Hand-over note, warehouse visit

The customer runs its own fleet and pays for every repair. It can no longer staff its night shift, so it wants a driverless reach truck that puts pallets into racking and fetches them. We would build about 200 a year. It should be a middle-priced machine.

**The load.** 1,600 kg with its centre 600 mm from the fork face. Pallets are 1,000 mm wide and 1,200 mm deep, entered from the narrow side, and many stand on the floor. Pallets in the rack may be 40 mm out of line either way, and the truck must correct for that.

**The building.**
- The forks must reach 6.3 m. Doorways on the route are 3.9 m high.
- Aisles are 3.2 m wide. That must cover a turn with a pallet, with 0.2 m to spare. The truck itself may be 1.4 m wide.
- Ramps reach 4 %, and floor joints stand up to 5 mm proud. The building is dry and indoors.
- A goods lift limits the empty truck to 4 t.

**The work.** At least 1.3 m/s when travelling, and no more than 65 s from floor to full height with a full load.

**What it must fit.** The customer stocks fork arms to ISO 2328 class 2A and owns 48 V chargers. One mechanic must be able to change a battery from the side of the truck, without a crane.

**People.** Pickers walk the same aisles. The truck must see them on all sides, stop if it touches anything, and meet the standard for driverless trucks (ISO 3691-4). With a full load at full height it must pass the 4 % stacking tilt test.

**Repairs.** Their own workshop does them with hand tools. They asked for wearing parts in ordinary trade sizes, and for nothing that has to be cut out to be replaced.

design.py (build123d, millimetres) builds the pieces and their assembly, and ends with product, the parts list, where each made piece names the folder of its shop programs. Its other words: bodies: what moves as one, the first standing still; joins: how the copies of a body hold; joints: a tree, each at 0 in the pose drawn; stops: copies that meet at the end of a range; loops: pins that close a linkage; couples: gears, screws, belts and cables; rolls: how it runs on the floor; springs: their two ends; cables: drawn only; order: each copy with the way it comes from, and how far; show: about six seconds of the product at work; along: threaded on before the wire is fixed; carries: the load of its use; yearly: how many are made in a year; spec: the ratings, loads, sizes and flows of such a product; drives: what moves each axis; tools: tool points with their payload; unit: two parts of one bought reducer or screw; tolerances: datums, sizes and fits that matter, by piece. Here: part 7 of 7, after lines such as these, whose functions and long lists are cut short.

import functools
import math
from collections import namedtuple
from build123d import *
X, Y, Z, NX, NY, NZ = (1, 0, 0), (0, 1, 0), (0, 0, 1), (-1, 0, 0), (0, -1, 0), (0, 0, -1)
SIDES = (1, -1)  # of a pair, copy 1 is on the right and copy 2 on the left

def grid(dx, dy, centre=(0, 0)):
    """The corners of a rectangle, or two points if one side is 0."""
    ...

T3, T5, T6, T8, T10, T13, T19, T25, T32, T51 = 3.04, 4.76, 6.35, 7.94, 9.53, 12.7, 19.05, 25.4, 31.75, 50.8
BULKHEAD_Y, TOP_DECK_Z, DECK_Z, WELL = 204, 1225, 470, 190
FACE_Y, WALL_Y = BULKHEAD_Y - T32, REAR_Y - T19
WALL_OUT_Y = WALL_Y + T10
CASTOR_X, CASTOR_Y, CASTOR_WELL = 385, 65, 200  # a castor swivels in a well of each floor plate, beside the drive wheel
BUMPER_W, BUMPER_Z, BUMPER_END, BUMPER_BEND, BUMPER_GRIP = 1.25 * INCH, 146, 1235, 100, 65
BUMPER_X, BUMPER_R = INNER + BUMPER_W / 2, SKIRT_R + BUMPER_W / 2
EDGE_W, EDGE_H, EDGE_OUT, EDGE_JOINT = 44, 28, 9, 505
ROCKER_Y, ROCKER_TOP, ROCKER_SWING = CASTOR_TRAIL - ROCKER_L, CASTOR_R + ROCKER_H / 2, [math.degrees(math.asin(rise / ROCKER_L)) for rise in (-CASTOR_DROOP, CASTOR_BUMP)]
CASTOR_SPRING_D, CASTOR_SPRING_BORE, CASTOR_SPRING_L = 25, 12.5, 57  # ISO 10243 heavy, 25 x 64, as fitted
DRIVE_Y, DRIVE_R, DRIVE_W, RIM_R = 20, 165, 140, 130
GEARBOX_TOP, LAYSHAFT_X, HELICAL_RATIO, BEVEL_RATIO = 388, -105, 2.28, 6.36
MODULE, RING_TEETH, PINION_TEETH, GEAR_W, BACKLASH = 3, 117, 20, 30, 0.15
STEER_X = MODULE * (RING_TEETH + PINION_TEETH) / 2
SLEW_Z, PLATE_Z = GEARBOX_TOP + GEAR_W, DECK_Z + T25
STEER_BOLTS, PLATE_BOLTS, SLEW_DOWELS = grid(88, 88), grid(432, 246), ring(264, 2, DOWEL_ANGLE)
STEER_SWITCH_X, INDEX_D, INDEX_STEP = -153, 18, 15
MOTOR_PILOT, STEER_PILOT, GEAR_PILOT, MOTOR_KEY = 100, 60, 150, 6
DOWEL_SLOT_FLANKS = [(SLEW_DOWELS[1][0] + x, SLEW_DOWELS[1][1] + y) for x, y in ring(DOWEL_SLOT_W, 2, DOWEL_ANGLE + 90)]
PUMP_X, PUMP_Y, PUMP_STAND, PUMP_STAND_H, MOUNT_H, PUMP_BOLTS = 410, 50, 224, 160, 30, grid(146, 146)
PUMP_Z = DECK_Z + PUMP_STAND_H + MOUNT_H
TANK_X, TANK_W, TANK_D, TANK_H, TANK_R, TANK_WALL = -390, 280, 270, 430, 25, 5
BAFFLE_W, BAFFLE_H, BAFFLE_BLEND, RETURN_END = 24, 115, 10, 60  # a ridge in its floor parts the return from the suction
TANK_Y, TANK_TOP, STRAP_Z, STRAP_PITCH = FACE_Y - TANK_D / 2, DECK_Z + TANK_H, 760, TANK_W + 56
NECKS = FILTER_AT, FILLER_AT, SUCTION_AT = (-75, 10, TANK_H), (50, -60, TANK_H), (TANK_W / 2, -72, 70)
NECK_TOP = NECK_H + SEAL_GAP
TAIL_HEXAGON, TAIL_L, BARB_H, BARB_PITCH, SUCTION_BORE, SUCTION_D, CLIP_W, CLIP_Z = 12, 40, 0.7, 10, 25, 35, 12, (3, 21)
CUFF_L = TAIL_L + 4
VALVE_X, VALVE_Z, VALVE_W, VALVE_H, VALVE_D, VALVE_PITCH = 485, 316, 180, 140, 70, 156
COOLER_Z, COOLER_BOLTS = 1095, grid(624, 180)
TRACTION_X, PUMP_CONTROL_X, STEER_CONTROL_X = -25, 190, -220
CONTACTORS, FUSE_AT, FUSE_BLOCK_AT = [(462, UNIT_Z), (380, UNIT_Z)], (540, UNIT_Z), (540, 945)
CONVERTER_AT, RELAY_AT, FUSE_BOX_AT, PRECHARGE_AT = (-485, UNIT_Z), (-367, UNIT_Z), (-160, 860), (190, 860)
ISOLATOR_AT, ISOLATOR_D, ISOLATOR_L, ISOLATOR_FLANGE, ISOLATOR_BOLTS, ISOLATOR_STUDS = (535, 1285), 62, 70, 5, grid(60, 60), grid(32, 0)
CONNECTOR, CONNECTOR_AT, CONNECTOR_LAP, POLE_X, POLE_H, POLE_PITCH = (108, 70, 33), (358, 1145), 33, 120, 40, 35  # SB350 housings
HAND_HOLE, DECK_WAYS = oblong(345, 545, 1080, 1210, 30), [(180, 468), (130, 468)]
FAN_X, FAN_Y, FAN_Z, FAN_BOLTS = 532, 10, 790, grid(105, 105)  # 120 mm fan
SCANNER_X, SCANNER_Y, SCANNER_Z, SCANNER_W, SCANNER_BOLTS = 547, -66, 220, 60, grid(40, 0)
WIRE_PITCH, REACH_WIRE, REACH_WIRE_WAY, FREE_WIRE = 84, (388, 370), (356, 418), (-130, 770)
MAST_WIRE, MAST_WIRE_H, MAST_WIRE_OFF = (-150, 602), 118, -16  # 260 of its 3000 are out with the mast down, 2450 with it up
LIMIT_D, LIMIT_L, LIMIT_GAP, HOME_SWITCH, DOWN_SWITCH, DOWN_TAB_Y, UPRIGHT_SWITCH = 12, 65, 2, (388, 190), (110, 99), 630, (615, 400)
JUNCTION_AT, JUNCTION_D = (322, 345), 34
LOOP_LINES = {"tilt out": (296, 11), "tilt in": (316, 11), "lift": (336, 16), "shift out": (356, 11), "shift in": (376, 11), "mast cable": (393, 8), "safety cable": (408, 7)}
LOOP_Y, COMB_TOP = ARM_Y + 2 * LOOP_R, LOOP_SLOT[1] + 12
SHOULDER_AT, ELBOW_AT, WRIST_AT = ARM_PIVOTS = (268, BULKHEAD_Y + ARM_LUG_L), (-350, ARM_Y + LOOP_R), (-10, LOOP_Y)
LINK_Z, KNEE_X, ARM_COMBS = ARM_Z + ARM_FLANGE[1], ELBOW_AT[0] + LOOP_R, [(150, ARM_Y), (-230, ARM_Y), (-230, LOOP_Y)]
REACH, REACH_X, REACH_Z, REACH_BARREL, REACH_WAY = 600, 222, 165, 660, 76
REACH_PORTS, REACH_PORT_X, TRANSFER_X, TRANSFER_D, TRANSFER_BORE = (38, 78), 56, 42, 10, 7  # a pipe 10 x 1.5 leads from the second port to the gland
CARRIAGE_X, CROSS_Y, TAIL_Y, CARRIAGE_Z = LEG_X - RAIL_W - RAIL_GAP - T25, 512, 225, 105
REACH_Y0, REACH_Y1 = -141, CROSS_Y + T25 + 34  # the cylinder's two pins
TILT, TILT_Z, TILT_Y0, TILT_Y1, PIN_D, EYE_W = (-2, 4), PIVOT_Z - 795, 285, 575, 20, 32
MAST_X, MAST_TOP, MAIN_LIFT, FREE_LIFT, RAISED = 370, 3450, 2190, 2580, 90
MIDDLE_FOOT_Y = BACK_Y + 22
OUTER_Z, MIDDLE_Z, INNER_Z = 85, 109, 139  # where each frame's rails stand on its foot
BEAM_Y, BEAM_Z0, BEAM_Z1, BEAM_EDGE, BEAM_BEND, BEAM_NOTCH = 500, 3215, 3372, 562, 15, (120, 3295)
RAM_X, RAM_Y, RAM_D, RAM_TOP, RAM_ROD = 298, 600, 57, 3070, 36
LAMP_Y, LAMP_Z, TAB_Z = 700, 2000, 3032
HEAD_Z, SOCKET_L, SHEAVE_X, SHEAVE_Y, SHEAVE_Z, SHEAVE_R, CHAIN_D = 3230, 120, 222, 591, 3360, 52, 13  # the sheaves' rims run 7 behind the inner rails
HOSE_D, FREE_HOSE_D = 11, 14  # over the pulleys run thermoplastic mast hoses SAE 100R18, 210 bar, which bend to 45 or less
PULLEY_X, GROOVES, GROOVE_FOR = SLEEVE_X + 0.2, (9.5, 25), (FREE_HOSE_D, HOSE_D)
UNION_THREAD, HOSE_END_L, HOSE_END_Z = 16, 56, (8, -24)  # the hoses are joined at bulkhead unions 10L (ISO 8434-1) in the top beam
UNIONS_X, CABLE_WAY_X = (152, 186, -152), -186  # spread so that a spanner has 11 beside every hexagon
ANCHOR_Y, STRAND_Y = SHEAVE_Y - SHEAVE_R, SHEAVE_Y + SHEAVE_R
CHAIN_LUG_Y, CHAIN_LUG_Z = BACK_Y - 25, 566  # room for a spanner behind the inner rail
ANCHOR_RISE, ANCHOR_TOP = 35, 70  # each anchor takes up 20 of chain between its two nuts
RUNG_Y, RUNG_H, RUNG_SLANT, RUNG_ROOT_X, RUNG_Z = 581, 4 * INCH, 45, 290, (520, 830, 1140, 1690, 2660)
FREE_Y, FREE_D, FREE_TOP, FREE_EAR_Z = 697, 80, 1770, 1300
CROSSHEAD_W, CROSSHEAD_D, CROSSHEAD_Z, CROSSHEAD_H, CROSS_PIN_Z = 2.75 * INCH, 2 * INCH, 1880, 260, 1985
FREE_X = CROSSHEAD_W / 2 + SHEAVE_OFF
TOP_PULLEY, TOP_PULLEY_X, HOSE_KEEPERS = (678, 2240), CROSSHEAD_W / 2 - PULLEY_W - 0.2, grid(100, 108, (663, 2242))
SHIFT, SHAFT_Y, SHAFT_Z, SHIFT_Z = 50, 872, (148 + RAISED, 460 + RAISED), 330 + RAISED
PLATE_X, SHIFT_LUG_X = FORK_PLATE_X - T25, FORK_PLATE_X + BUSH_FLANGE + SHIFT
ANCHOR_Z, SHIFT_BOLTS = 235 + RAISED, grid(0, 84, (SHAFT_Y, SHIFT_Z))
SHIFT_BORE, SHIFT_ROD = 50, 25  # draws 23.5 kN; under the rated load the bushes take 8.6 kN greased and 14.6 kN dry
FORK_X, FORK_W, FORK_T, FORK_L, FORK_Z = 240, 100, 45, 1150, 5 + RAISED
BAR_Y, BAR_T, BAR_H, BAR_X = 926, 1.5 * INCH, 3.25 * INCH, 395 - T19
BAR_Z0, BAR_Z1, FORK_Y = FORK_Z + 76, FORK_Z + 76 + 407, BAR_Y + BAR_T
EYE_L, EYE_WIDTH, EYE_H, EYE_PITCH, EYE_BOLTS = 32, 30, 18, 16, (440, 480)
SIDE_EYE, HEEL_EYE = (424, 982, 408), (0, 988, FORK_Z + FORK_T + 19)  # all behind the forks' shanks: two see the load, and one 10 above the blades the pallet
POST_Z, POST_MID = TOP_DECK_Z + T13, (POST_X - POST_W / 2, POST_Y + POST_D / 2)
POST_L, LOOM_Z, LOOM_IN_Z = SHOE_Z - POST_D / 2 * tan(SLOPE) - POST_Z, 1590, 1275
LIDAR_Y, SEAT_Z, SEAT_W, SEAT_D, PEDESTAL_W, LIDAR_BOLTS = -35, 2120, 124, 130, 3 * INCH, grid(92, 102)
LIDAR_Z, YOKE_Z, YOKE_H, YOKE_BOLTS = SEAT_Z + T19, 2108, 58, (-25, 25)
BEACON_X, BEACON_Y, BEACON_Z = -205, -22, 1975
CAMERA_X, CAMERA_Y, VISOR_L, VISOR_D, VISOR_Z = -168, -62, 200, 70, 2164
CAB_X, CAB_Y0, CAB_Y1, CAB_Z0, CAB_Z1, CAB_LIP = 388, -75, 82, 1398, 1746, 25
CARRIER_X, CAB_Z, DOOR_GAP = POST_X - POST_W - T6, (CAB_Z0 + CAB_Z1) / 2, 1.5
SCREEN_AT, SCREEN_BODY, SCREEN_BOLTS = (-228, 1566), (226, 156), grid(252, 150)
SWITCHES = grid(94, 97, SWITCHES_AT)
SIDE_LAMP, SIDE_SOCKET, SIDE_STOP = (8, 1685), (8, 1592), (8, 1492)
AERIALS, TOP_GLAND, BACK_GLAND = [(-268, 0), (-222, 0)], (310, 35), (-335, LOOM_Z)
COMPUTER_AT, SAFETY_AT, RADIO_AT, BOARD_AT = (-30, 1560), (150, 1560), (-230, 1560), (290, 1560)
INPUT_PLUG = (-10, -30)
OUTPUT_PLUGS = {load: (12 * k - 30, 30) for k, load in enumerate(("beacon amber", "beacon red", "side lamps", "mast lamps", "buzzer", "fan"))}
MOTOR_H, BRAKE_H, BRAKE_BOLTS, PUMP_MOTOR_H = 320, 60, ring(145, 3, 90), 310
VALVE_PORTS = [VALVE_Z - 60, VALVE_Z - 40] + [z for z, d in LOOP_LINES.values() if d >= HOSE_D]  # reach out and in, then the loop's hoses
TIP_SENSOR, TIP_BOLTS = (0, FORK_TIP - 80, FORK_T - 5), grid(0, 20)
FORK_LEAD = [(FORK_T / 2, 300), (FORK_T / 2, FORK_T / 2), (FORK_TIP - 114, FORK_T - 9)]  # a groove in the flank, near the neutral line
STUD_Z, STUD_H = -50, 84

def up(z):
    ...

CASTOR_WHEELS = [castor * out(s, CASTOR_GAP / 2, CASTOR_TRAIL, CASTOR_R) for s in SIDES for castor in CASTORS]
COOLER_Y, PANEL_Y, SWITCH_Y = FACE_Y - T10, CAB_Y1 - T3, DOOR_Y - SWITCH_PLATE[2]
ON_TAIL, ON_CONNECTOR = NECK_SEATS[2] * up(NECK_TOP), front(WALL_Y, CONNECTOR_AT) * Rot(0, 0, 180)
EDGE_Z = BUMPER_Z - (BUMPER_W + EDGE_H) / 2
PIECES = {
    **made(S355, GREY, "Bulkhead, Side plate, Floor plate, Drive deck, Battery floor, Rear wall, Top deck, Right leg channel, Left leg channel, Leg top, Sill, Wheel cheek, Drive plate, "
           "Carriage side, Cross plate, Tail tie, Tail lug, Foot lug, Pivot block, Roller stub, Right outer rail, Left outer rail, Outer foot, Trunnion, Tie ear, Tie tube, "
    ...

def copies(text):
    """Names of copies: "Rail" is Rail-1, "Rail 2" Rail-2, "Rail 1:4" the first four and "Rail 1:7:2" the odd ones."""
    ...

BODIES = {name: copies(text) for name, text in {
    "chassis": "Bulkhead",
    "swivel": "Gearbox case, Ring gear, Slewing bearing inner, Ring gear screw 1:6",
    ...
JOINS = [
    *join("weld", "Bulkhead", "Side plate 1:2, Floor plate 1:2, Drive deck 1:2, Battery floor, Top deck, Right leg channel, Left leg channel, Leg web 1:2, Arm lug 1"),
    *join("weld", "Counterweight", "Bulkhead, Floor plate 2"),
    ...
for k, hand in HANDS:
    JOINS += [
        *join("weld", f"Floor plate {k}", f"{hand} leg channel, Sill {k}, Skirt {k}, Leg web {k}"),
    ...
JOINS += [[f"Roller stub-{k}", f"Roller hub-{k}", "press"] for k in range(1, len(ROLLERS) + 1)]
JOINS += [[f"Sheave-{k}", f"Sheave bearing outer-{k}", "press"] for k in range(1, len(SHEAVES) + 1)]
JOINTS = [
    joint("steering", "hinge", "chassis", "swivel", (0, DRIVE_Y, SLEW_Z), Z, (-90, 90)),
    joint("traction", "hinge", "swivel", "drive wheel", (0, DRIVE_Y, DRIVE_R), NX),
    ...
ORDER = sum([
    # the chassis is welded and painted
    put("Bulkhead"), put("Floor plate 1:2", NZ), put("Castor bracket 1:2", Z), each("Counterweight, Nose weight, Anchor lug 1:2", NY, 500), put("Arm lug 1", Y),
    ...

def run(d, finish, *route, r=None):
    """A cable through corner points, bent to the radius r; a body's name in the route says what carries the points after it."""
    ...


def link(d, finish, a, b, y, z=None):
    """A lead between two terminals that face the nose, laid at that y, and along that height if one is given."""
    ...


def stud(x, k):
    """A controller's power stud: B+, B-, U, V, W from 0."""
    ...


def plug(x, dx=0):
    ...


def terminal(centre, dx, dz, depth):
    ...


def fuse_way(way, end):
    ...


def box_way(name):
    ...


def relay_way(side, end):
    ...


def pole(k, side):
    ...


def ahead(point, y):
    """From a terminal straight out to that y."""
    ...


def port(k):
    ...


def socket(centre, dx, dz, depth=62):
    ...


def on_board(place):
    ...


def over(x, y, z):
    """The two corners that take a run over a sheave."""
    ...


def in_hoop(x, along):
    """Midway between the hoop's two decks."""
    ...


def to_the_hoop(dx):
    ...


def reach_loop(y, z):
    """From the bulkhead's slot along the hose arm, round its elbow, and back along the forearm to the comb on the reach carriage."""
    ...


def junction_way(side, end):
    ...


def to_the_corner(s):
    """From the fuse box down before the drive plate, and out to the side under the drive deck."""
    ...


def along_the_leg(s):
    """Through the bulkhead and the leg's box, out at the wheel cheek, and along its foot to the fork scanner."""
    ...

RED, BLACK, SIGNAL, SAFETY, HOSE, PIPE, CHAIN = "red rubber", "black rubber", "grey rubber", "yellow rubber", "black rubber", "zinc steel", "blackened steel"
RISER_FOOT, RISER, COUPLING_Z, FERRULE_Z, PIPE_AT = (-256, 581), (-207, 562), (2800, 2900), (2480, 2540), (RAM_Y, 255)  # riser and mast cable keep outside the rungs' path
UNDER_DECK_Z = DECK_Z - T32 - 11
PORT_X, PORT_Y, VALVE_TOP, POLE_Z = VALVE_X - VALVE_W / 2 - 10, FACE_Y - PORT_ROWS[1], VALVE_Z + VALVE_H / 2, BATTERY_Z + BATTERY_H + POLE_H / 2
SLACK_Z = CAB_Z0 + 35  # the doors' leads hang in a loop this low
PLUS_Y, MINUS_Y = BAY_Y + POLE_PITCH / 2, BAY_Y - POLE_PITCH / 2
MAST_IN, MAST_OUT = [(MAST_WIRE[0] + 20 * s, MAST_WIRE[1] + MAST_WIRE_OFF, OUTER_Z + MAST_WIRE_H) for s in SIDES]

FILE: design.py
MAST_CABLE_Z, SAFETY_CABLE_Z = LOOP_LINES["mast cable"][0], LOOP_LINES["safety cable"][0]
MAIN_D, FUSED = 19, terminal(FUSE_AT, 0, -30, 50)  # 120 mm2
ISOLATOR_OUT, ISOLATOR_IN = [(ISOLATOR_AT[0] + x, WALL_OUT_Y - ISOLATOR_L, ISOLATOR_AT[1]) for x, _ in ISOLATOR_STUDS]
LOOM_X, RETURN_Z = -POST_MID[0], TANK_TOP + NECK_TOP + 28
LEAD_Y, PLUS_Z, MINUS_Z = WALL_Y - CONNECTOR[2] / 2, CONNECTOR_AT[1] + POLE_PITCH / 2, CONNECTOR_AT[1] - POLE_PITCH / 2
SUCTION_END = tuple((ON_TAIL * up(TAIL_HEXAGON + CUFF_L)).position)
TO_THE_LIMITS = *ahead(box_way("limit switches"), 100), (-150, 100, 780), (-150, 160, 700), (252, 160, 700), (289, 57, 560), (289, 57, SAFETY_CABLE_Z)

# Leaf chains BL544 (67 kN against 11 kN of load), each drawn as its two rows of links
CHAINS = [
    *[run(CHAIN_D, CHAIN, "outer mast", (x, ANCHOR_Y, BEAM_Z0 + T10 + ANCHOR_TOP), "middle frame", *over(x, SHEAVE_Y, SHEAVE_Z), "inner frame", (x, CHAIN_LUG_Y, CHAIN_LUG_Z + ANCHOR_TOP), r=SHEAVE_R)
      for s in SIDES for x, _ in grid(CHAIN_D, 0, (s * SHEAVE_X, 0))],
    *[run(CHAIN_D, CHAIN, "inner frame", (x, FREE_Y - SHEAVE_R, FREE_EAR_Z + ANCHOR_TOP), "free-lift rod", *over(x, FREE_Y, CROSS_PIN_Z),
          "fork carriage", (x, FREE_Y + SHEAVE_R, ANCHOR_Z + T25 + ANCHOR_TOP), r=SHEAVE_R)
      for s in SIDES for x, _ in grid(CHAIN_D, 0, (s * FREE_X, 0))],
]


def hose_end(k, s):
    """Where a hose leaves its ferrule, above or below the top beam."""
    return (UNIONS_X[k], ANCHOR_Y, BEAM_Z0 + T10 + HOSE_END_Z[s < 0] + s * HOSE_END_L)


def through_the_deck(k, z):
    """From the battery connector's back, up through a grommet."""
    return (CONNECTOR_AT[0] - CONNECTOR[0], LEAD_Y, z), (*DECK_WAYS[k], z), (*DECK_WAYS[k], POST_Z + 64)


def up_the_mast(x):
    """From the top beam, over a hose pulley of the middle frame."""
    return "middle frame", (x, ANCHOR_Y, SHEAVE_Z - 40), *over(x, SHEAVE_Y, SHEAVE_Z), "inner frame"


def to_the_shifter(s):
    """From the shift cylinder's socket, in a loop between the fork bars."""
    return "fork carriage", *ahead((50, SHAFT_Y + SHIFT_BORE / 2 + 5, SHIFT_Z), 945), (-s * 60, 945, SHIFT_Z - 60), "shifter"


def along_the_fork(s):
    """Into the groove in its flank, and to the sensor at its tip."""
    x, (y, z), last = 3 - FORK_W / 2, FORK_LEAD[0], FORK_LEAD[-1]
    route = [(x - 25, -BAR_T / 2, z - 15), (x - 25, y, z - 15), (x, y, z - 15), *[(x, *p) for p in FORK_LEAD[1:]], (0, *last), (0, TIP_SENSOR[1] - 18, last[1])]
    return [Vector(s * FORK_X, FORK_Y, FORK_Z) + p for p in route]


def to_the_forks(x, top_x, z):
    """On from the inner frame, over a pulley of the crosshead, and down to the fork carriage."""
    y = TOP_PULLEY[0] - SHEAVE_R - 12
    bight = (x, STRAND_Y, z + 110), (x, STRAND_Y - 20, z), (top_x, y, z)
    return *bight, (top_x, y, FREE_TOP), "free-lift rod", *over(top_x, *TOP_PULLEY), (top_x, 746, CROSSHEAD_Z), "fork carriage"


HOSES = [
    run(SUCTION_D, HOSE, SUCTION_END, (SUCTION_END[0] + 25, *SUCTION_END[1:]), (-50, -140, 560), (PUMP_X, -140, PUMP_Z - 90), (PUMP_X, PUMP_Y - 66, PUMP_Z - 90)),  # suction
    run(16, HOSE, (PUMP_X, PUMP_Y, PUMP_Z - 134), (PUMP_X, PUMP_Y, 500), (PUMP_X, 120, 425), (PUMP_X, 120, VALVE_TOP)),  # pressure
    run(16, HOSE, *ahead((PORT_X + 20, FACE_Y - VALVE_D, VALVE_TOP - 12), 40), (277, 40, VALVE_TOP - 12), (277, 40, 750), (277, 140, RETURN_Z), (-140, 140, RETURN_Z), (-260, TANK_Y + FILTER_AT[1], RETURN_Z),
        (TANK_X + FILTER_AT[0] + 60, TANK_Y + FILTER_AT[1], RETURN_Z)),  # return
    *[run(HOSE_D, HOSE, port(k), (x, *port(k)[1:]), (x, REACH_Y0 + y, REACH_Z), (REACH_X + REACH_PORT_X, REACH_Y0 + y, REACH_Z)) for k, (x, y) in enumerate(zip((340, 318), REACH_PORTS))],  # reach
    *[run(HOSE_D, HOSE, port(k), *reach_loop(*port(k)[1:]), (x, LOOP_Y, VALVE_PORTS[k]), "tilt barrel", (x, y, TILT_Z + 46), (20, y, TILT_Z + 46)) for k, x, y in ((2, 115, 435), (3, 145, 390))],  # tilt
    run(16, HOSE, port(4), *reach_loop(*port(4)[1:]), (190, LOOP_Y, VALVE_PORTS[4]), "outer mast", (190, RAM_Y, VALVE_PORTS[4]), (RAM_X - RAM_D / 2, RAM_Y, VALVE_PORTS[4])),  # lift
    run(15, PIPE, "outer mast", (RAM_D / 2 - RAM_X, *PIPE_AT), (RAM_X - RAM_D / 2, *PIPE_AT)),  # between the lift cylinders
    run(FREE_HOSE_D, HOSE, "outer mast", (-240, *PIPE_AT), (-240, PIPE_AT[0], 300), (*RISER_FOOT, 420), (*RISER_FOOT, 1560), (-247, RISER[1], 1640), (*RISER, 1740),
        (*RISER, COUPLING_Z[0])),  # riser to the free lift: hose, coupling and pipe 12 x 1.5
    *[run(20, PIPE, "outer mast", *[(*RISER, z) for z in ends]) for ends in (FERRULE_Z, COUPLING_Z)],
    run(12, PIPE, "outer mast", (*RISER, COUPLING_Z[1]), (*RISER, 3000), (UNIONS_X[2], ANCHOR_Y, 3095), hose_end(2, -1)),
    run(FREE_HOSE_D, HOSE, "outer mast", hose_end(2, 1), *up_the_mast(-PULLEY_X - GROOVES[0]), (-PULLEY_X - GROOVES[0], STRAND_Y, 205), (1 - FREE_D / 2, FREE_Y - 10, 205), r=SHEAVE_R),  # free lift
    *[run(HOSE_D, HOSE, port(6 - k), *reach_loop(*port(6 - k)[1:]), (230, LOOP_Y, z), "outer mast", (230, 638, z), (x, 638, z), (x, 600, z + 200), (x, 600, 2922 + 16 * k), (x - 35, 536, 2952 + 16 * k),
          (UNIONS_X[k], ANCHOR_Y, 3060 + 6 * k), hose_end(k, -1), r=SHEAVE_R) for k, (z, x) in enumerate(zip(VALVE_PORTS[::-1], (349, 362)))],  # side shift, up to the top beam
    *[run(HOSE_D, HOSE, "outer mast", hose_end(k, 1), *up_the_mast(PULLEY_X + g), *to_the_forks(PULLEY_X + g, TOP_PULLEY_X + top, 1060 - g), (TOP_PULLEY_X + top, 790, SHIFT_Z + 85),
          (x, SHAFT_Y, SHIFT_Z + 85), (x, SHAFT_Y, SHIFT_Z + SHIFT_BORE / 2 + 5), r=SHEAVE_R) for k, (g, top, x) in enumerate(zip(GROOVES, GROOVES[::-1], (165, 60)))],  # and on to its cylinder
]

# Supply rails
#   48 V, 120 mm2: battery, plug, isolator, 425 A fuse, then two contactors in series: traction controller (160 A), pump controller (210 A), and steering controller (16 A) behind 40 A on 6 mm2.
#     With the converter that makes 396 A. Traction takes its 400 A peak only while the pump stands, so the battery never gives more than 450 A.
#     Precharge: the first contactor closes without current; a relay then fills the controllers' capacitors through 10 ohm (5 A), across the second, which closes once they report 45 V.
#   24 V, 20 A: converter behind the isolator and a 15 A fuse; the key switch turns it on by two cores of the trunk. Each branch has its fuse in the fuse box:
#     cabinet 7.5 A, brake and valve coils 7.5 A, bus (controllers, valve logic, mast cable and sensors) 3 A, each contactor's coil 2 A, scanners 2 A, and fan, precharge relay and limit switches 1 A each.
# Traction, pump and steering motor: three phases from their own controller; their encoders and the steering sensor go to its signal socket.
# Valve, draw-wire encoders, and the tilt, shift, pallet and tip sensors: CAN and 24 V from the pump controller's socket, by the mast cable.
# Stop buttons, safety edges, the four scanners and the three limit switches: two channels each, on cores of their own and not on the bus, into the safety controller; those from outside
#   the cabinet go by through terminals in the fuse box and the trunk, and those from the mast by the junction box and the safety cable on the hose arm.
#   Each of the controller's two outputs holds one contactor and one channel of the safety relay,
#   and it reads their mirror contacts back. The relay lies in the leads of the brake and of the valve's coils: at a stop the brake falls in and the spools shut.
# Limits, from lift height, reach, tilt and lift pressure: no lift over 1600 kg; forks first, reached out or above the free lift, it drives at 0.3 m/s at most. Above the free lift
#   the tilt is held 1 degree back, which takes out the laden mast's bending: with 1600 kg at full height and reach the truck then stands on a slope of 5.2 %, bending included (4.0 % if upright).
#   The safety controller stops the truck if a limit switch and its encoder disagree, and holds the main lift while the mast leans forward.
# Beacon, side lamps, mast lamps, buzzer and fan: outputs of the lamp board. Lidar, camera, radio and touch panel: the computer's network sockets.
WIRING = [
    *[run(MAIN_D, finish, (POLE_X, y, POLE_Z), (x, y, POLE_Z), (x, LEAD_Y, z), (CONNECTOR_AT[0] + CONNECTOR[0] - CONNECTOR_LAP, LEAD_Y, z))
      for finish, x, y, z in ((RED, 500, PLUS_Y, PLUS_Z), (BLACK, 522, MINUS_Y, MINUS_Z))],
    run(MAIN_D, RED, *through_the_deck(0, PLUS_Z), (330, PLUS_Y, ISOLATOR_AT[1]), *ahead(ISOLATOR_IN, PLUS_Y)[::-1]),
    link(MAIN_D, RED, ISOLATOR_OUT, terminal(FUSE_AT, 0, 30, 50), 50),
    link(MAIN_D, RED, FUSED, pole(0, 1), 30),
    link(MAIN_D, RED, pole(0, -1), pole(1, 1), 45),
    link(MAIN_D, RED, pole(1, -1), stud(PUMP_CONTROL_X, 0), -70),
    run(MAIN_D, BLACK, *through_the_deck(1, MINUS_Z), (stud(PUMP_CONTROL_X, 1)[0], 0, POST_Z + 30), *ahead(stud(PUMP_CONTROL_X, 1), 0)[::-1]),
    *[link(4, RED, pole(1, s), terminal(PRECHARGE_AT, 20 * s, 26, 50), 62, 982 - 3 * s) for s in SIDES],  # precharge, across the second contactor
    run(4, SIGNAL, *ahead(box_way("precharge"), 108), (-60, 108, 934), (110, 108, 934), *ahead(terminal(PRECHARGE_AT, -20, -26, 50), 108)[::-1]),
    *[link(MAIN_D, finish, stud(PUMP_CONTROL_X, k), stud(TRACTION_X, k), y, COOLER_Z + 10) for k, finish, y in ((0, RED, 45), (1, BLACK, -20))],
    link(6, RED, pole(1, -1), fuse_way(-1, 1), 10, 1010),  # steering, through its 40 A fuse
    link(6, RED, fuse_way(-1, -1), stud(STEER_CONTROL_X, 0), -66, 990),
    link(6, BLACK, stud(TRACTION_X, 1), stud(STEER_CONTROL_X, 1), -20),
    link(6, RED, FUSED, fuse_way(1, 1), 85),  # converter, through its 15 A fuse
    link(6, RED, fuse_way(1, -1), terminal(CONVERTER_AT, -50, -4, 66), -20, 1002),
    link(6, BLACK, stud(STEER_CONTROL_X, 1), terminal(CONVERTER_AT, -50, 4, 66), 0),
    link(9, BLACK, terminal(CONVERTER_AT, 50, 0, 66), box_way("feed"), -35, 975),
    *[run(14, "orange rubber", stud(TRACTION_X, k), (32 * (k - 3), DRIVE_Y - 107, COOLER_Z + STUD_Z), (32 * (k - 3), DRIVE_Y - 107, PLATE_Z + MOTOR_H - 75)) for k in (2, 3, 4)],
    *[run(14, "orange rubber", stud(PUMP_CONTROL_X, k), (stud(PUMP_CONTROL_X, k)[0], 35 * k - 118, COOLER_Z + STUD_Z), (PUMP_X + 32 * (k - 3), PUMP_Y - 98, COOLER_Z + STUD_Z),
          (PUMP_X + 32 * (k - 3), PUMP_Y - 98, PUMP_Z + PUMP_MOTOR_H - 75)) for k in (2, 3, 4)],
    run(10, "orange rubber", stud(STEER_CONTROL_X, 3), (stud(STEER_CONTROL_X, 3)[0], 5, COOLER_Z + STUD_Z), (STEER_X, 5, 890), (STEER_X, 5, PLATE_Z + 290)),
    run(6, SIGNAL, plug(STEER_CONTROL_X), (STEER_CONTROL_X, 45, COOLER_Z + 43), (STEER_CONTROL_X + 10, 45, 970), (STEER_X, 45, 870), (STEER_X, 45, PLATE_Z + 290)),  # steering encoder
    run(5, SIGNAL, plug(STEER_CONTROL_X, 10), (STEER_SWITCH_X, DRIVE_Y - 15, COOLER_Z + 43), (STEER_SWITCH_X, DRIVE_Y + 40, 560), (STEER_SWITCH_X, DRIVE_Y, PLATE_Z + 18)),
    link(8, SIGNAL, box_way("relay"), relay_way(-1, 1), -50, 1015),  # the relay's supply and its two channels
    link(6, SIGNAL, plug(TRACTION_X, -12), relay_way(1, 1), 25, COOLER_Z + 75),  # the brake, through the relay
    run(6, SIGNAL, *ahead(relay_way(-1, -1), 55), (-300, 55, 1012), (-45, 55, 1012), (-45, 55, PLATE_Z + MOTOR_H + BRAKE_H)),
    run(6, SIGNAL, *ahead(relay_way(1, -1), 72), (-280, 72, 985), (283, 72, 985), (283, 5, 900), (283, 5, VALVE_Z + 38), *ahead(terminal((VALVE_X, VALVE_Z), -18, 38, VALVE_D + 55), 5)[::-1]),  # valve coils
    run(6, SIGNAL, plug(TRACTION_X, 12), (89, DRIVE_Y, COOLER_Z + 43), (89, DRIVE_Y, PLATE_Z + MOTOR_H)),  # traction encoder
    run(6, SIGNAL, plug(PUMP_CONTROL_X, 12), (PUMP_CONTROL_X + 12, PUMP_Y, COOLER_Z + 43), (PUMP_X, PUMP_Y, 1030), (PUMP_X, PUMP_Y, PUMP_Z + PUMP_MOTOR_H)),  # pump encoder
    *[link(6, SIGNAL, a, b, 40) for a, b in ((box_way("bus"), plug(STEER_CONTROL_X, -22)), (plug(STEER_CONTROL_X, 22), plug(TRACTION_X, -22)), (plug(TRACTION_X, 22), plug(PUMP_CONTROL_X, -22)))],  # CAN
    *[run(5, SIGNAL, *ahead(box_way(way), y), (box_way(way)[0], y, 995), (centre[0], y, 995), *ahead(terminal(centre, 0, 30, 90), 55)[::-1])
      for way, centre, y in zip(("coil 1", "coil 2"), CONTACTORS, (98, 85))],  # the contactors' coils and mirror contacts
    run(8, SIGNAL, plug(PUMP_CONTROL_X), (PUMP_CONTROL_X, -30, COOLER_Z + 43), (283, -30, 900), (283, -30, VALVE_Z), *ahead(terminal((VALVE_X, VALVE_Z), 0, 0, VALVE_D + 55), -30)[::-1]),
    run(4, SIGNAL, *ahead(box_way("fan"), -10), (box_way("fan")[0], -10, 985), (550, -10, 985), (550, -10, FAN_Z + 60)),
    *[run(5, SIGNAL, *to_the_corner(s), (s * SCANNER_X, SCANNER_Y, UNDER_DECK_Z), (s * SCANNER_X, SCANNER_Y, SCANNER_Z + 28)) for s in SIDES],  # corner scanners
    *[run(6, BLACK, *to_the_corner(s), *along_the_leg(s)) for s in SIDES],  # fork scanners
    *[run(3, BLACK, *[(s * x, y, z) for x, y, z in ((SCANNER_X - SCANNER_W / 2, -46, 210), (503, -40, 210), (503, -40, 142), (524, -60, 127), (533, -133, 127))]) for s in SIDES],  # front safety edge
    *[run(3, BLACK, *[(s * (BUMPER_X + EDGE_OUT), y, EDGE_Z) for y in (end, end + 4)]) for end in (EDGE_JOINT, BUMPER_END + 16) for s in SIDES],  # and on to the side and wheel edges
    run(5, SIGNAL, (VALVE_X - 20, PORT_Y, VALVE_TOP), (VALVE_X - 20, PORT_Y, REACH_WIRE_WAY[1]), *[(REACH_WIRE_WAY[0], y, REACH_WIRE_WAY[1]) for y in (PORT_Y, 240)],
        (REACH_WIRE[0], 240, REACH_WIRE_WAY[1]), (REACH_WIRE[0], 240, REACH_WIRE[1] + 31)),  # reach encoder
    run(7, SAFETY, *TO_THE_LIMITS, (325, 110, SAFETY_CABLE_Z), *reach_loop(PORT_Y, SAFETY_CABLE_Z), (260, LOOP_Y, SAFETY_CABLE_Z), *ahead(junction_way(-1, 1), LOOP_Y)[::-1]),  # safety cable
    run(5, SAFETY, *TO_THE_LIMITS, (365, 60, 330), *ahead((HOME_SWITCH[0], TAIL_Y - LIMIT_GAP - LIMIT_L, HOME_SWITCH[1]), 80)[::-1]),  # reached home
    run(5, SAFETY, "reach carriage", *ahead(junction_way(-1, -1), 465), (240, 465, 285), (150, 500, 285), "outer mast", (DOWN_SWITCH[0], 578, 285),
        *ahead((DOWN_SWITCH[0], MIDDLE_FOOT_Y - LIMIT_GAP - LIMIT_L, DOWN_SWITCH[1]), 578)[::-1]),  # main lift down
    run(5, SAFETY, "reach carriage", *ahead(junction_way(1, 1), 465), (JUNCTION_AT[0] + 12, 465, 425), (285, CROSS_Y - 4, 446), (-460, CROSS_Y - 4, 446), (-460, *UPRIGHT_SWITCH),
        (-MAST_X - LIMIT_GAP - LIMIT_L, *UPRIGHT_SWITCH)),  # mast upright
    run(8, SIGNAL, (VALVE_X - 50, PORT_Y, VALVE_TOP), (VALVE_X - 50, PORT_Y, VALVE_TOP + 22), (360, PORT_Y, MAST_CABLE_Z), *reach_loop(PORT_Y, MAST_CABLE_Z), (120, LOOP_Y, MAST_CABLE_Z),
        "outer mast", (120, MAST_IN[1], MAST_CABLE_Z), (*MAST_IN[:2], MAST_CABLE_Z), MAST_IN),
    run(5, SIGNAL, "outer mast", MAST_IN, (-90, 572, 235), (-80, 572, 270), "reach carriage", (-80, 500, 270), (-80, 500, 232),
        "tilt barrel", (-10, 400, 232), (-10, 400, TILT_Z + 58)),  # tilt sensor
    run(8, BLACK, "outer mast", MAST_OUT, (*MAST_OUT[:2], 290), (-246, 570.5, 430), (-246, 570.5, 1480), (-235, RISER[1], 1540), (RISER[0] + 17, RISER[1], 1680), (RISER[0] + 17, RISER[1], 2950),
        (CABLE_WAY_X - 10, ANCHOR_Y, 3020), (CABLE_WAY_X, ANCHOR_Y, 3110), (CABLE_WAY_X, ANCHOR_Y, 3260), *up_the_mast(-PULLEY_X - GROOVES[1]),
        *to_the_forks(-PULLEY_X - GROOVES[1], -TOP_PULLEY_X - GROOVES[1], 1040), (-TOP_PULLEY_X - GROOVES[1], 790, SHIFT_Z), (-20, SHAFT_Y, SHIFT_Z), (PLATE_X - 165, SHAFT_Y, SHIFT_Z), r=SHEAVE_R),  # mast cable
    run(5, BLACK, "inner frame", (-PULLEY_X - GROOVES[1], STRAND_Y, 1160), (-PULLEY_X - GROOVES[1], STRAND_Y, 170), (FREE_WIRE[0], FREE_WIRE[1] - 23, 170)),  # free-lift encoder
    *[run(4, BLACK, *to_the_shifter(s), (s * 350, 945, SHIFT_Z), (s * 350, 905, SHIFT_Z + 50), (s * SIDE_EYE[0], 905, SHIFT_Z + 50),
          *ahead((s * SIDE_EYE[0], SIDE_EYE[1] - EYE_L / 2, SIDE_EYE[2] + EYE_H / 2), 920)[::-1]) for s in SIDES],  # load sensors
    run(4, BLACK, *to_the_shifter(1), (32, FORK_Y + 4, SHIFT_Z - 90), (32, FORK_Y + 4, BAR_Z0), *[(x, HEEL_EYE[1], HEEL_EYE[2] - EYE_H / 2) for x in (32, EYE_WIDTH / 2)]),
    *[run(4, BLACK, *to_the_shifter(s), *along_the_fork(s)) for s in SIDES],  # tip sensors
    *[run(5, BLACK, "outer mast", start, (*start[:2], 232), (s * 250, start[1], 232), (s * 262, 650, 232), (s * 355, 650, 232), (s * 355, 650, 1900), (s * 396, 640, 1920), (s * 396, LAMP_Y, 1920),
          (s * 396, LAMP_Y, LAMP_Z - 40)) for s, start in zip(SIDES, (MAST_IN, MAST_OUT))],  # mast lamps
    run(1, "steel", (REACH_WIRE[0], BULKHEAD_Y + 64, REACH_WIRE[1]), "reach carriage", (REACH_WIRE[0], CROSS_Y, REACH_WIRE[1])),  # the encoders' wires
    run(1, "steel", "outer mast", (MAST_WIRE[0], MAST_IN[1], MAST_IN[2] + 8), "middle frame", (MAST_WIRE[0], MAST_IN[1], RUNG_Z[0] - RUNG_H / 2)),
    run(1, "steel", "inner frame", (*FREE_WIRE, INNER_Z + 64), "fork carriage", (*FREE_WIRE, ANCHOR_Z)),
    run(14, BLACK, *ahead(box_way("trunk"), -85), (-290, -85, 1020), (BACK_GLAND[0], 0, LOOM_IN_Z),
        *[(x, POST_MID[1], z) for x, z in ((BACK_GLAND[0], LOOM_IN_Z), (LOOM_X, LOOM_IN_Z), (LOOM_X, LOOM_Z), (BACK_GLAND[0], LOOM_Z))],
        (BACK_GLAND[0], 12, LOOM_Z), (-280, -25, LOOM_Z + 10), socket(SAFETY_AT, -35, 40, 104), socket(SAFETY_AT, -35, 40)),  # trunk to the cabinet
    run(10, SIGNAL, socket(COMPUTER_AT, 60, 40), socket(COMPUTER_AT, 60, 40, 104), (60, -25, 1680), *to_the_hoop(-2), in_hoop(0, -522), (0, LIDAR_Y, LIDAR_Z)),  # lidar and camera
    *[run(4, BLACK, on_board(OUTPUT_PLUGS[tier]), socket(BOARD_AT, *OUTPUT_PLUGS[tier], 44), *to_the_hoop(5), in_hoop(BEACON_X, -507), (BEACON_X, BEACON_Y, BEACON_Z - 16))
      for tier in ("beacon amber", "beacon red")],  # in one sheath from the gland on
    run(4, BLACK, (-53, LIDAR_Y + 45, LIDAR_Z + 25), (-110, LIDAR_Y + 45, LIDAR_Z + 25), (-110, LIDAR_Y + 25, VISOR_Z - 36), (-110, CAMERA_Y + 26, VISOR_Z - 36)),
    *[link(4, SIGNAL, a, b, -5) for a, b in ((socket(SAFETY_AT, -35, -40), socket(COMPUTER_AT, 60, -40)), (socket(COMPUTER_AT, -60, -40), socket(RADIO_AT, 25, -40, 42)),
                                              (socket(SAFETY_AT, 35, -40), on_board(INPUT_PLUG)))],
    *[link(3, SIGNAL, on_board(OUTPUT_PLUGS[load]), socket(SAFETY_AT, -35, 40), -5) for load in ("mast lamps", "fan")],  # outputs that join the trunk
    *[run(3, BLACK, socket(RADIO_AT, dx, 40, 42), (x, y, RADIO_AT[1] + 40), (x, y, CAB_Z1 - 14)) for dx, (x, y) in zip((-25, 25), AERIALS)],
    *[run(4, SIGNAL, start, (start[0], -15, start[2]), (s * 325, -15, z), (s * (CAB_X - 30), y, z)) for s in SIDES
      for start, (y, z) in ((on_board(OUTPUT_PLUGS["side lamps"]), SIDE_LAMP), (socket(SAFETY_AT, 0, -40), SIDE_STOP),
                            (socket(COMPUTER_AT, 20, 40) if s > 0 else on_board(OUTPUT_PLUGS["buzzer"]), SIDE_SOCKET))],
    *[run(3, SIGNAL, socket(SAFETY_AT, 0, 40), socket(SAFETY_AT, 0, 40, 85), (340, -10, CAB_Z), (340, -10, SLACK_Z),
          "switch door", (340, -55, SLACK_Z), (340, -55, CAB_Z), (x, -32, z), (x, SWITCH_Y + 32, z)) for x, z in SWITCHES],
    run(5, SIGNAL, socket(COMPUTER_AT, -20, -40), socket(COMPUTER_AT, -20, -40, 95), (-350, -16, 1535), (-350, -16, SLACK_Z),
        "screen door", (-368, -55, SLACK_Z), (-368, -55, 1535), (SCREEN_AT[0] - SCREEN_BODY[0] / 2, -55, 1535)),
]

product = {
    "name": "Driverless reach truck, 1600 kg",
    "yearly": 200,
    "pieces": PIECES,
    "bodies": BODIES,
    "joins": JOINS,
    "joints": JOINTS,
    "stops": [{"joint": name, "at": end, "between": copies(f"{cylinder} rod, {cylinder} barrel")}
              for name, cylinder, ends in (("reach", "Reach", (0, REACH)), ("main lift", "Lift", (0, MAIN_LIFT)), ("side shift", "Shift", (-SHIFT, SHIFT))) for end in ends]
             + [{"joint": "free lift", "at": -RAISED, "between": ["Roller plate-1", "Inner foot-1"]}, {"joint": "free lift", "at": FREE_LIFT - RAISED, "between": ["Roller-15", "Stop screw-1"]}]
             + [{"joint": f"castor rocker {k}", "at": end, "between": copies(f"Castor rocker {k}, Castor head {k}")} for k in (1, 2) for end in ROCKER_SWING],
    "springs": [{"copy": f"Castor spring-{k}", "from": [f"castor swivel {k}", (s * CASTOR_X, CASTOR_Y, ROCKER_TOP + CASTOR_SPRING_L)], "to": [f"castor rocker {k}", (s * CASTOR_X, CASTOR_Y, ROCKER_TOP)]}
                for k, s in enumerate(SIDES, 1)],

    "loops": [{"between": ["tilt rod", "outer mast"], "at": (0, TILT_Y1, TILT_Z), "axis": X}, {"between": ["hose forearm", "reach carriage"], "at": (*WRIST_AT, LINK_Z), "axis": Z}],
    "couples": [
        {"follows": "steering pinion", "drive": "steering", "ratio": -RING_TEETH / PINION_TEETH, "between": ["Steering pinion-1", "Ring gear-1"]},
        {"follows": "layshaft", "drive": "traction", "ratio": BEVEL_RATIO, "between": ["Gearbox layshaft-1", "Gearbox hub-1"], "unit": True},
        {"follows": "traction rotor", "drive": "layshaft", "ratio": -HELICAL_RATIO, "between": ["Gearbox input-1", "Gearbox layshaft-1"], "unit": True},
        {"follows": "inner lift", "drive": "main lift", "ratio": 1, "cable": True},
        {"follows": "free-lift rod", "drive": "free lift", "ratio": 0.5, "cable": True},  # it is the rod that drives the carriage
    ],
    "rolls": {"along": Y, "wheels": [["traction", "Drive tyre-1"], ["load wheel 1", "Load tyre-1"], ["load wheel 2", "Load tyre-2"],
                                     *[[f"castor wheel {k}", f"Castor tyre-{k}"] for k in range(1, len(CASTOR_WHEELS) + 1)]], "driven_by": "traction"},
    # The cylinders' rated forces are at 160 bar on their weaker side, their peaks at the relief valve's 180; their brake is the shut valve.
    # The reach cylinder's are those of its push, at 62 bar and at its own relief's 70
    "drives": [
        {"joint": "traction", "by": ["Traction stator-1", "Traction rotor-1"], "rated": 650, "peak": 1400, "speed": 520, "brake": True, "with": "steering"},
        {"joint": "steering", "by": ["Steering motor-1", "Steering shaft-1"], "rated": 900, "peak": 1600, "speed": 30},
        {"joint": "reach", "by": ["Reach barrel-1", "Reach rod-1"], "rated": 12200, "peak": 13700, "speed": 130, "brake": True},
        {"joint": "tilt", "by": ["Tilt barrel-1", "Tilt rod-1"], "rated": 30000, "peak": 34000, "speed": 1.5, "brake": True},
        {"joint": "main lift", "by": ["Lift barrel-1", "Lift rod-1"], "rated": 50000, "peak": 57000, "speed": 60, "brake": True},
        {"joint": "free lift", "by": ["Free-lift barrel-1", "Free-lift rod-1"], "rated": 30500, "peak": 34500, "speed": 130, "brake": True},
        {"joint": "side shift", "by": ["Shift barrel-1", "Shift rod-1"], "rated": 23500, "peak": 26500, "speed": 40, "brake": True},
    ],
    "tools": [{"on": "Fork-1", "at": (0, FORK_Y + FORK_T + 600, FORK_Z + FORK_T), "payload_kg": 1600}],
    "cables": CHAINS + HOSES + WIRING,
    "order": ORDER,
    "show": [
        {"move": {"steering": 60}, "seconds": 0.5},
        {"move": {"steering": 0}, "seconds": 0.5},
        {"move": {"traction": 240}, "seconds": 1},
        {"move": {"reach": REACH, "free lift": -50}, "seconds": 1},
        {"move": {"free lift": 300, "tilt": 2}, "seconds": 0.7},
        {"move": {"reach": 0, "free lift": FREE_LIFT - RAISED}, "seconds": 1.3},
        {"move": {"main lift": 1200, "tilt": 1}, "seconds": 1.3},
        {"move": {"side shift": SHIFT, "reach": REACH}, "seconds": 1},
    ],
    "carries": [{"on": ["Fork-1", "Fork-2"], "newtons": 15700}],
    # The dowels keep the gearbox's input in line with the motor; the slewing bearing is ordered with its dowel holes in a zone of 0.05 to its raceway
    "tolerances": {"Drive plate": {
        "general": "ISO 2768-mK",
        "datums": [(0, MOTOR_PILOT, 0), (0, 0, T25 / 2), (STEER_X, 0, T25 / 2)],
        "features": [{"at": (*SLEW_DOWELS[0], T25 / 2), "size": "H7", "position": 0.05}, *[{"at": (*p, T25 / 2), "place": 0.03} for p in DOWEL_SLOT_FLANKS]],
    }},
    "spec": {
        "grams": 3010000,
        "volts": 48,
        # through the tank; from there the oil runs in hoses and bought units
        "flows": [{"of": "oil", "bar": 0, "in": (TANK_X + FILTER_AT[0], TANK_Y + FILTER_AT[1], DECK_Z + RETURN_END - 15), "out": tuple((ON_TAIL * up(TAIL_L)).position), "bore": 16}],
    },
}
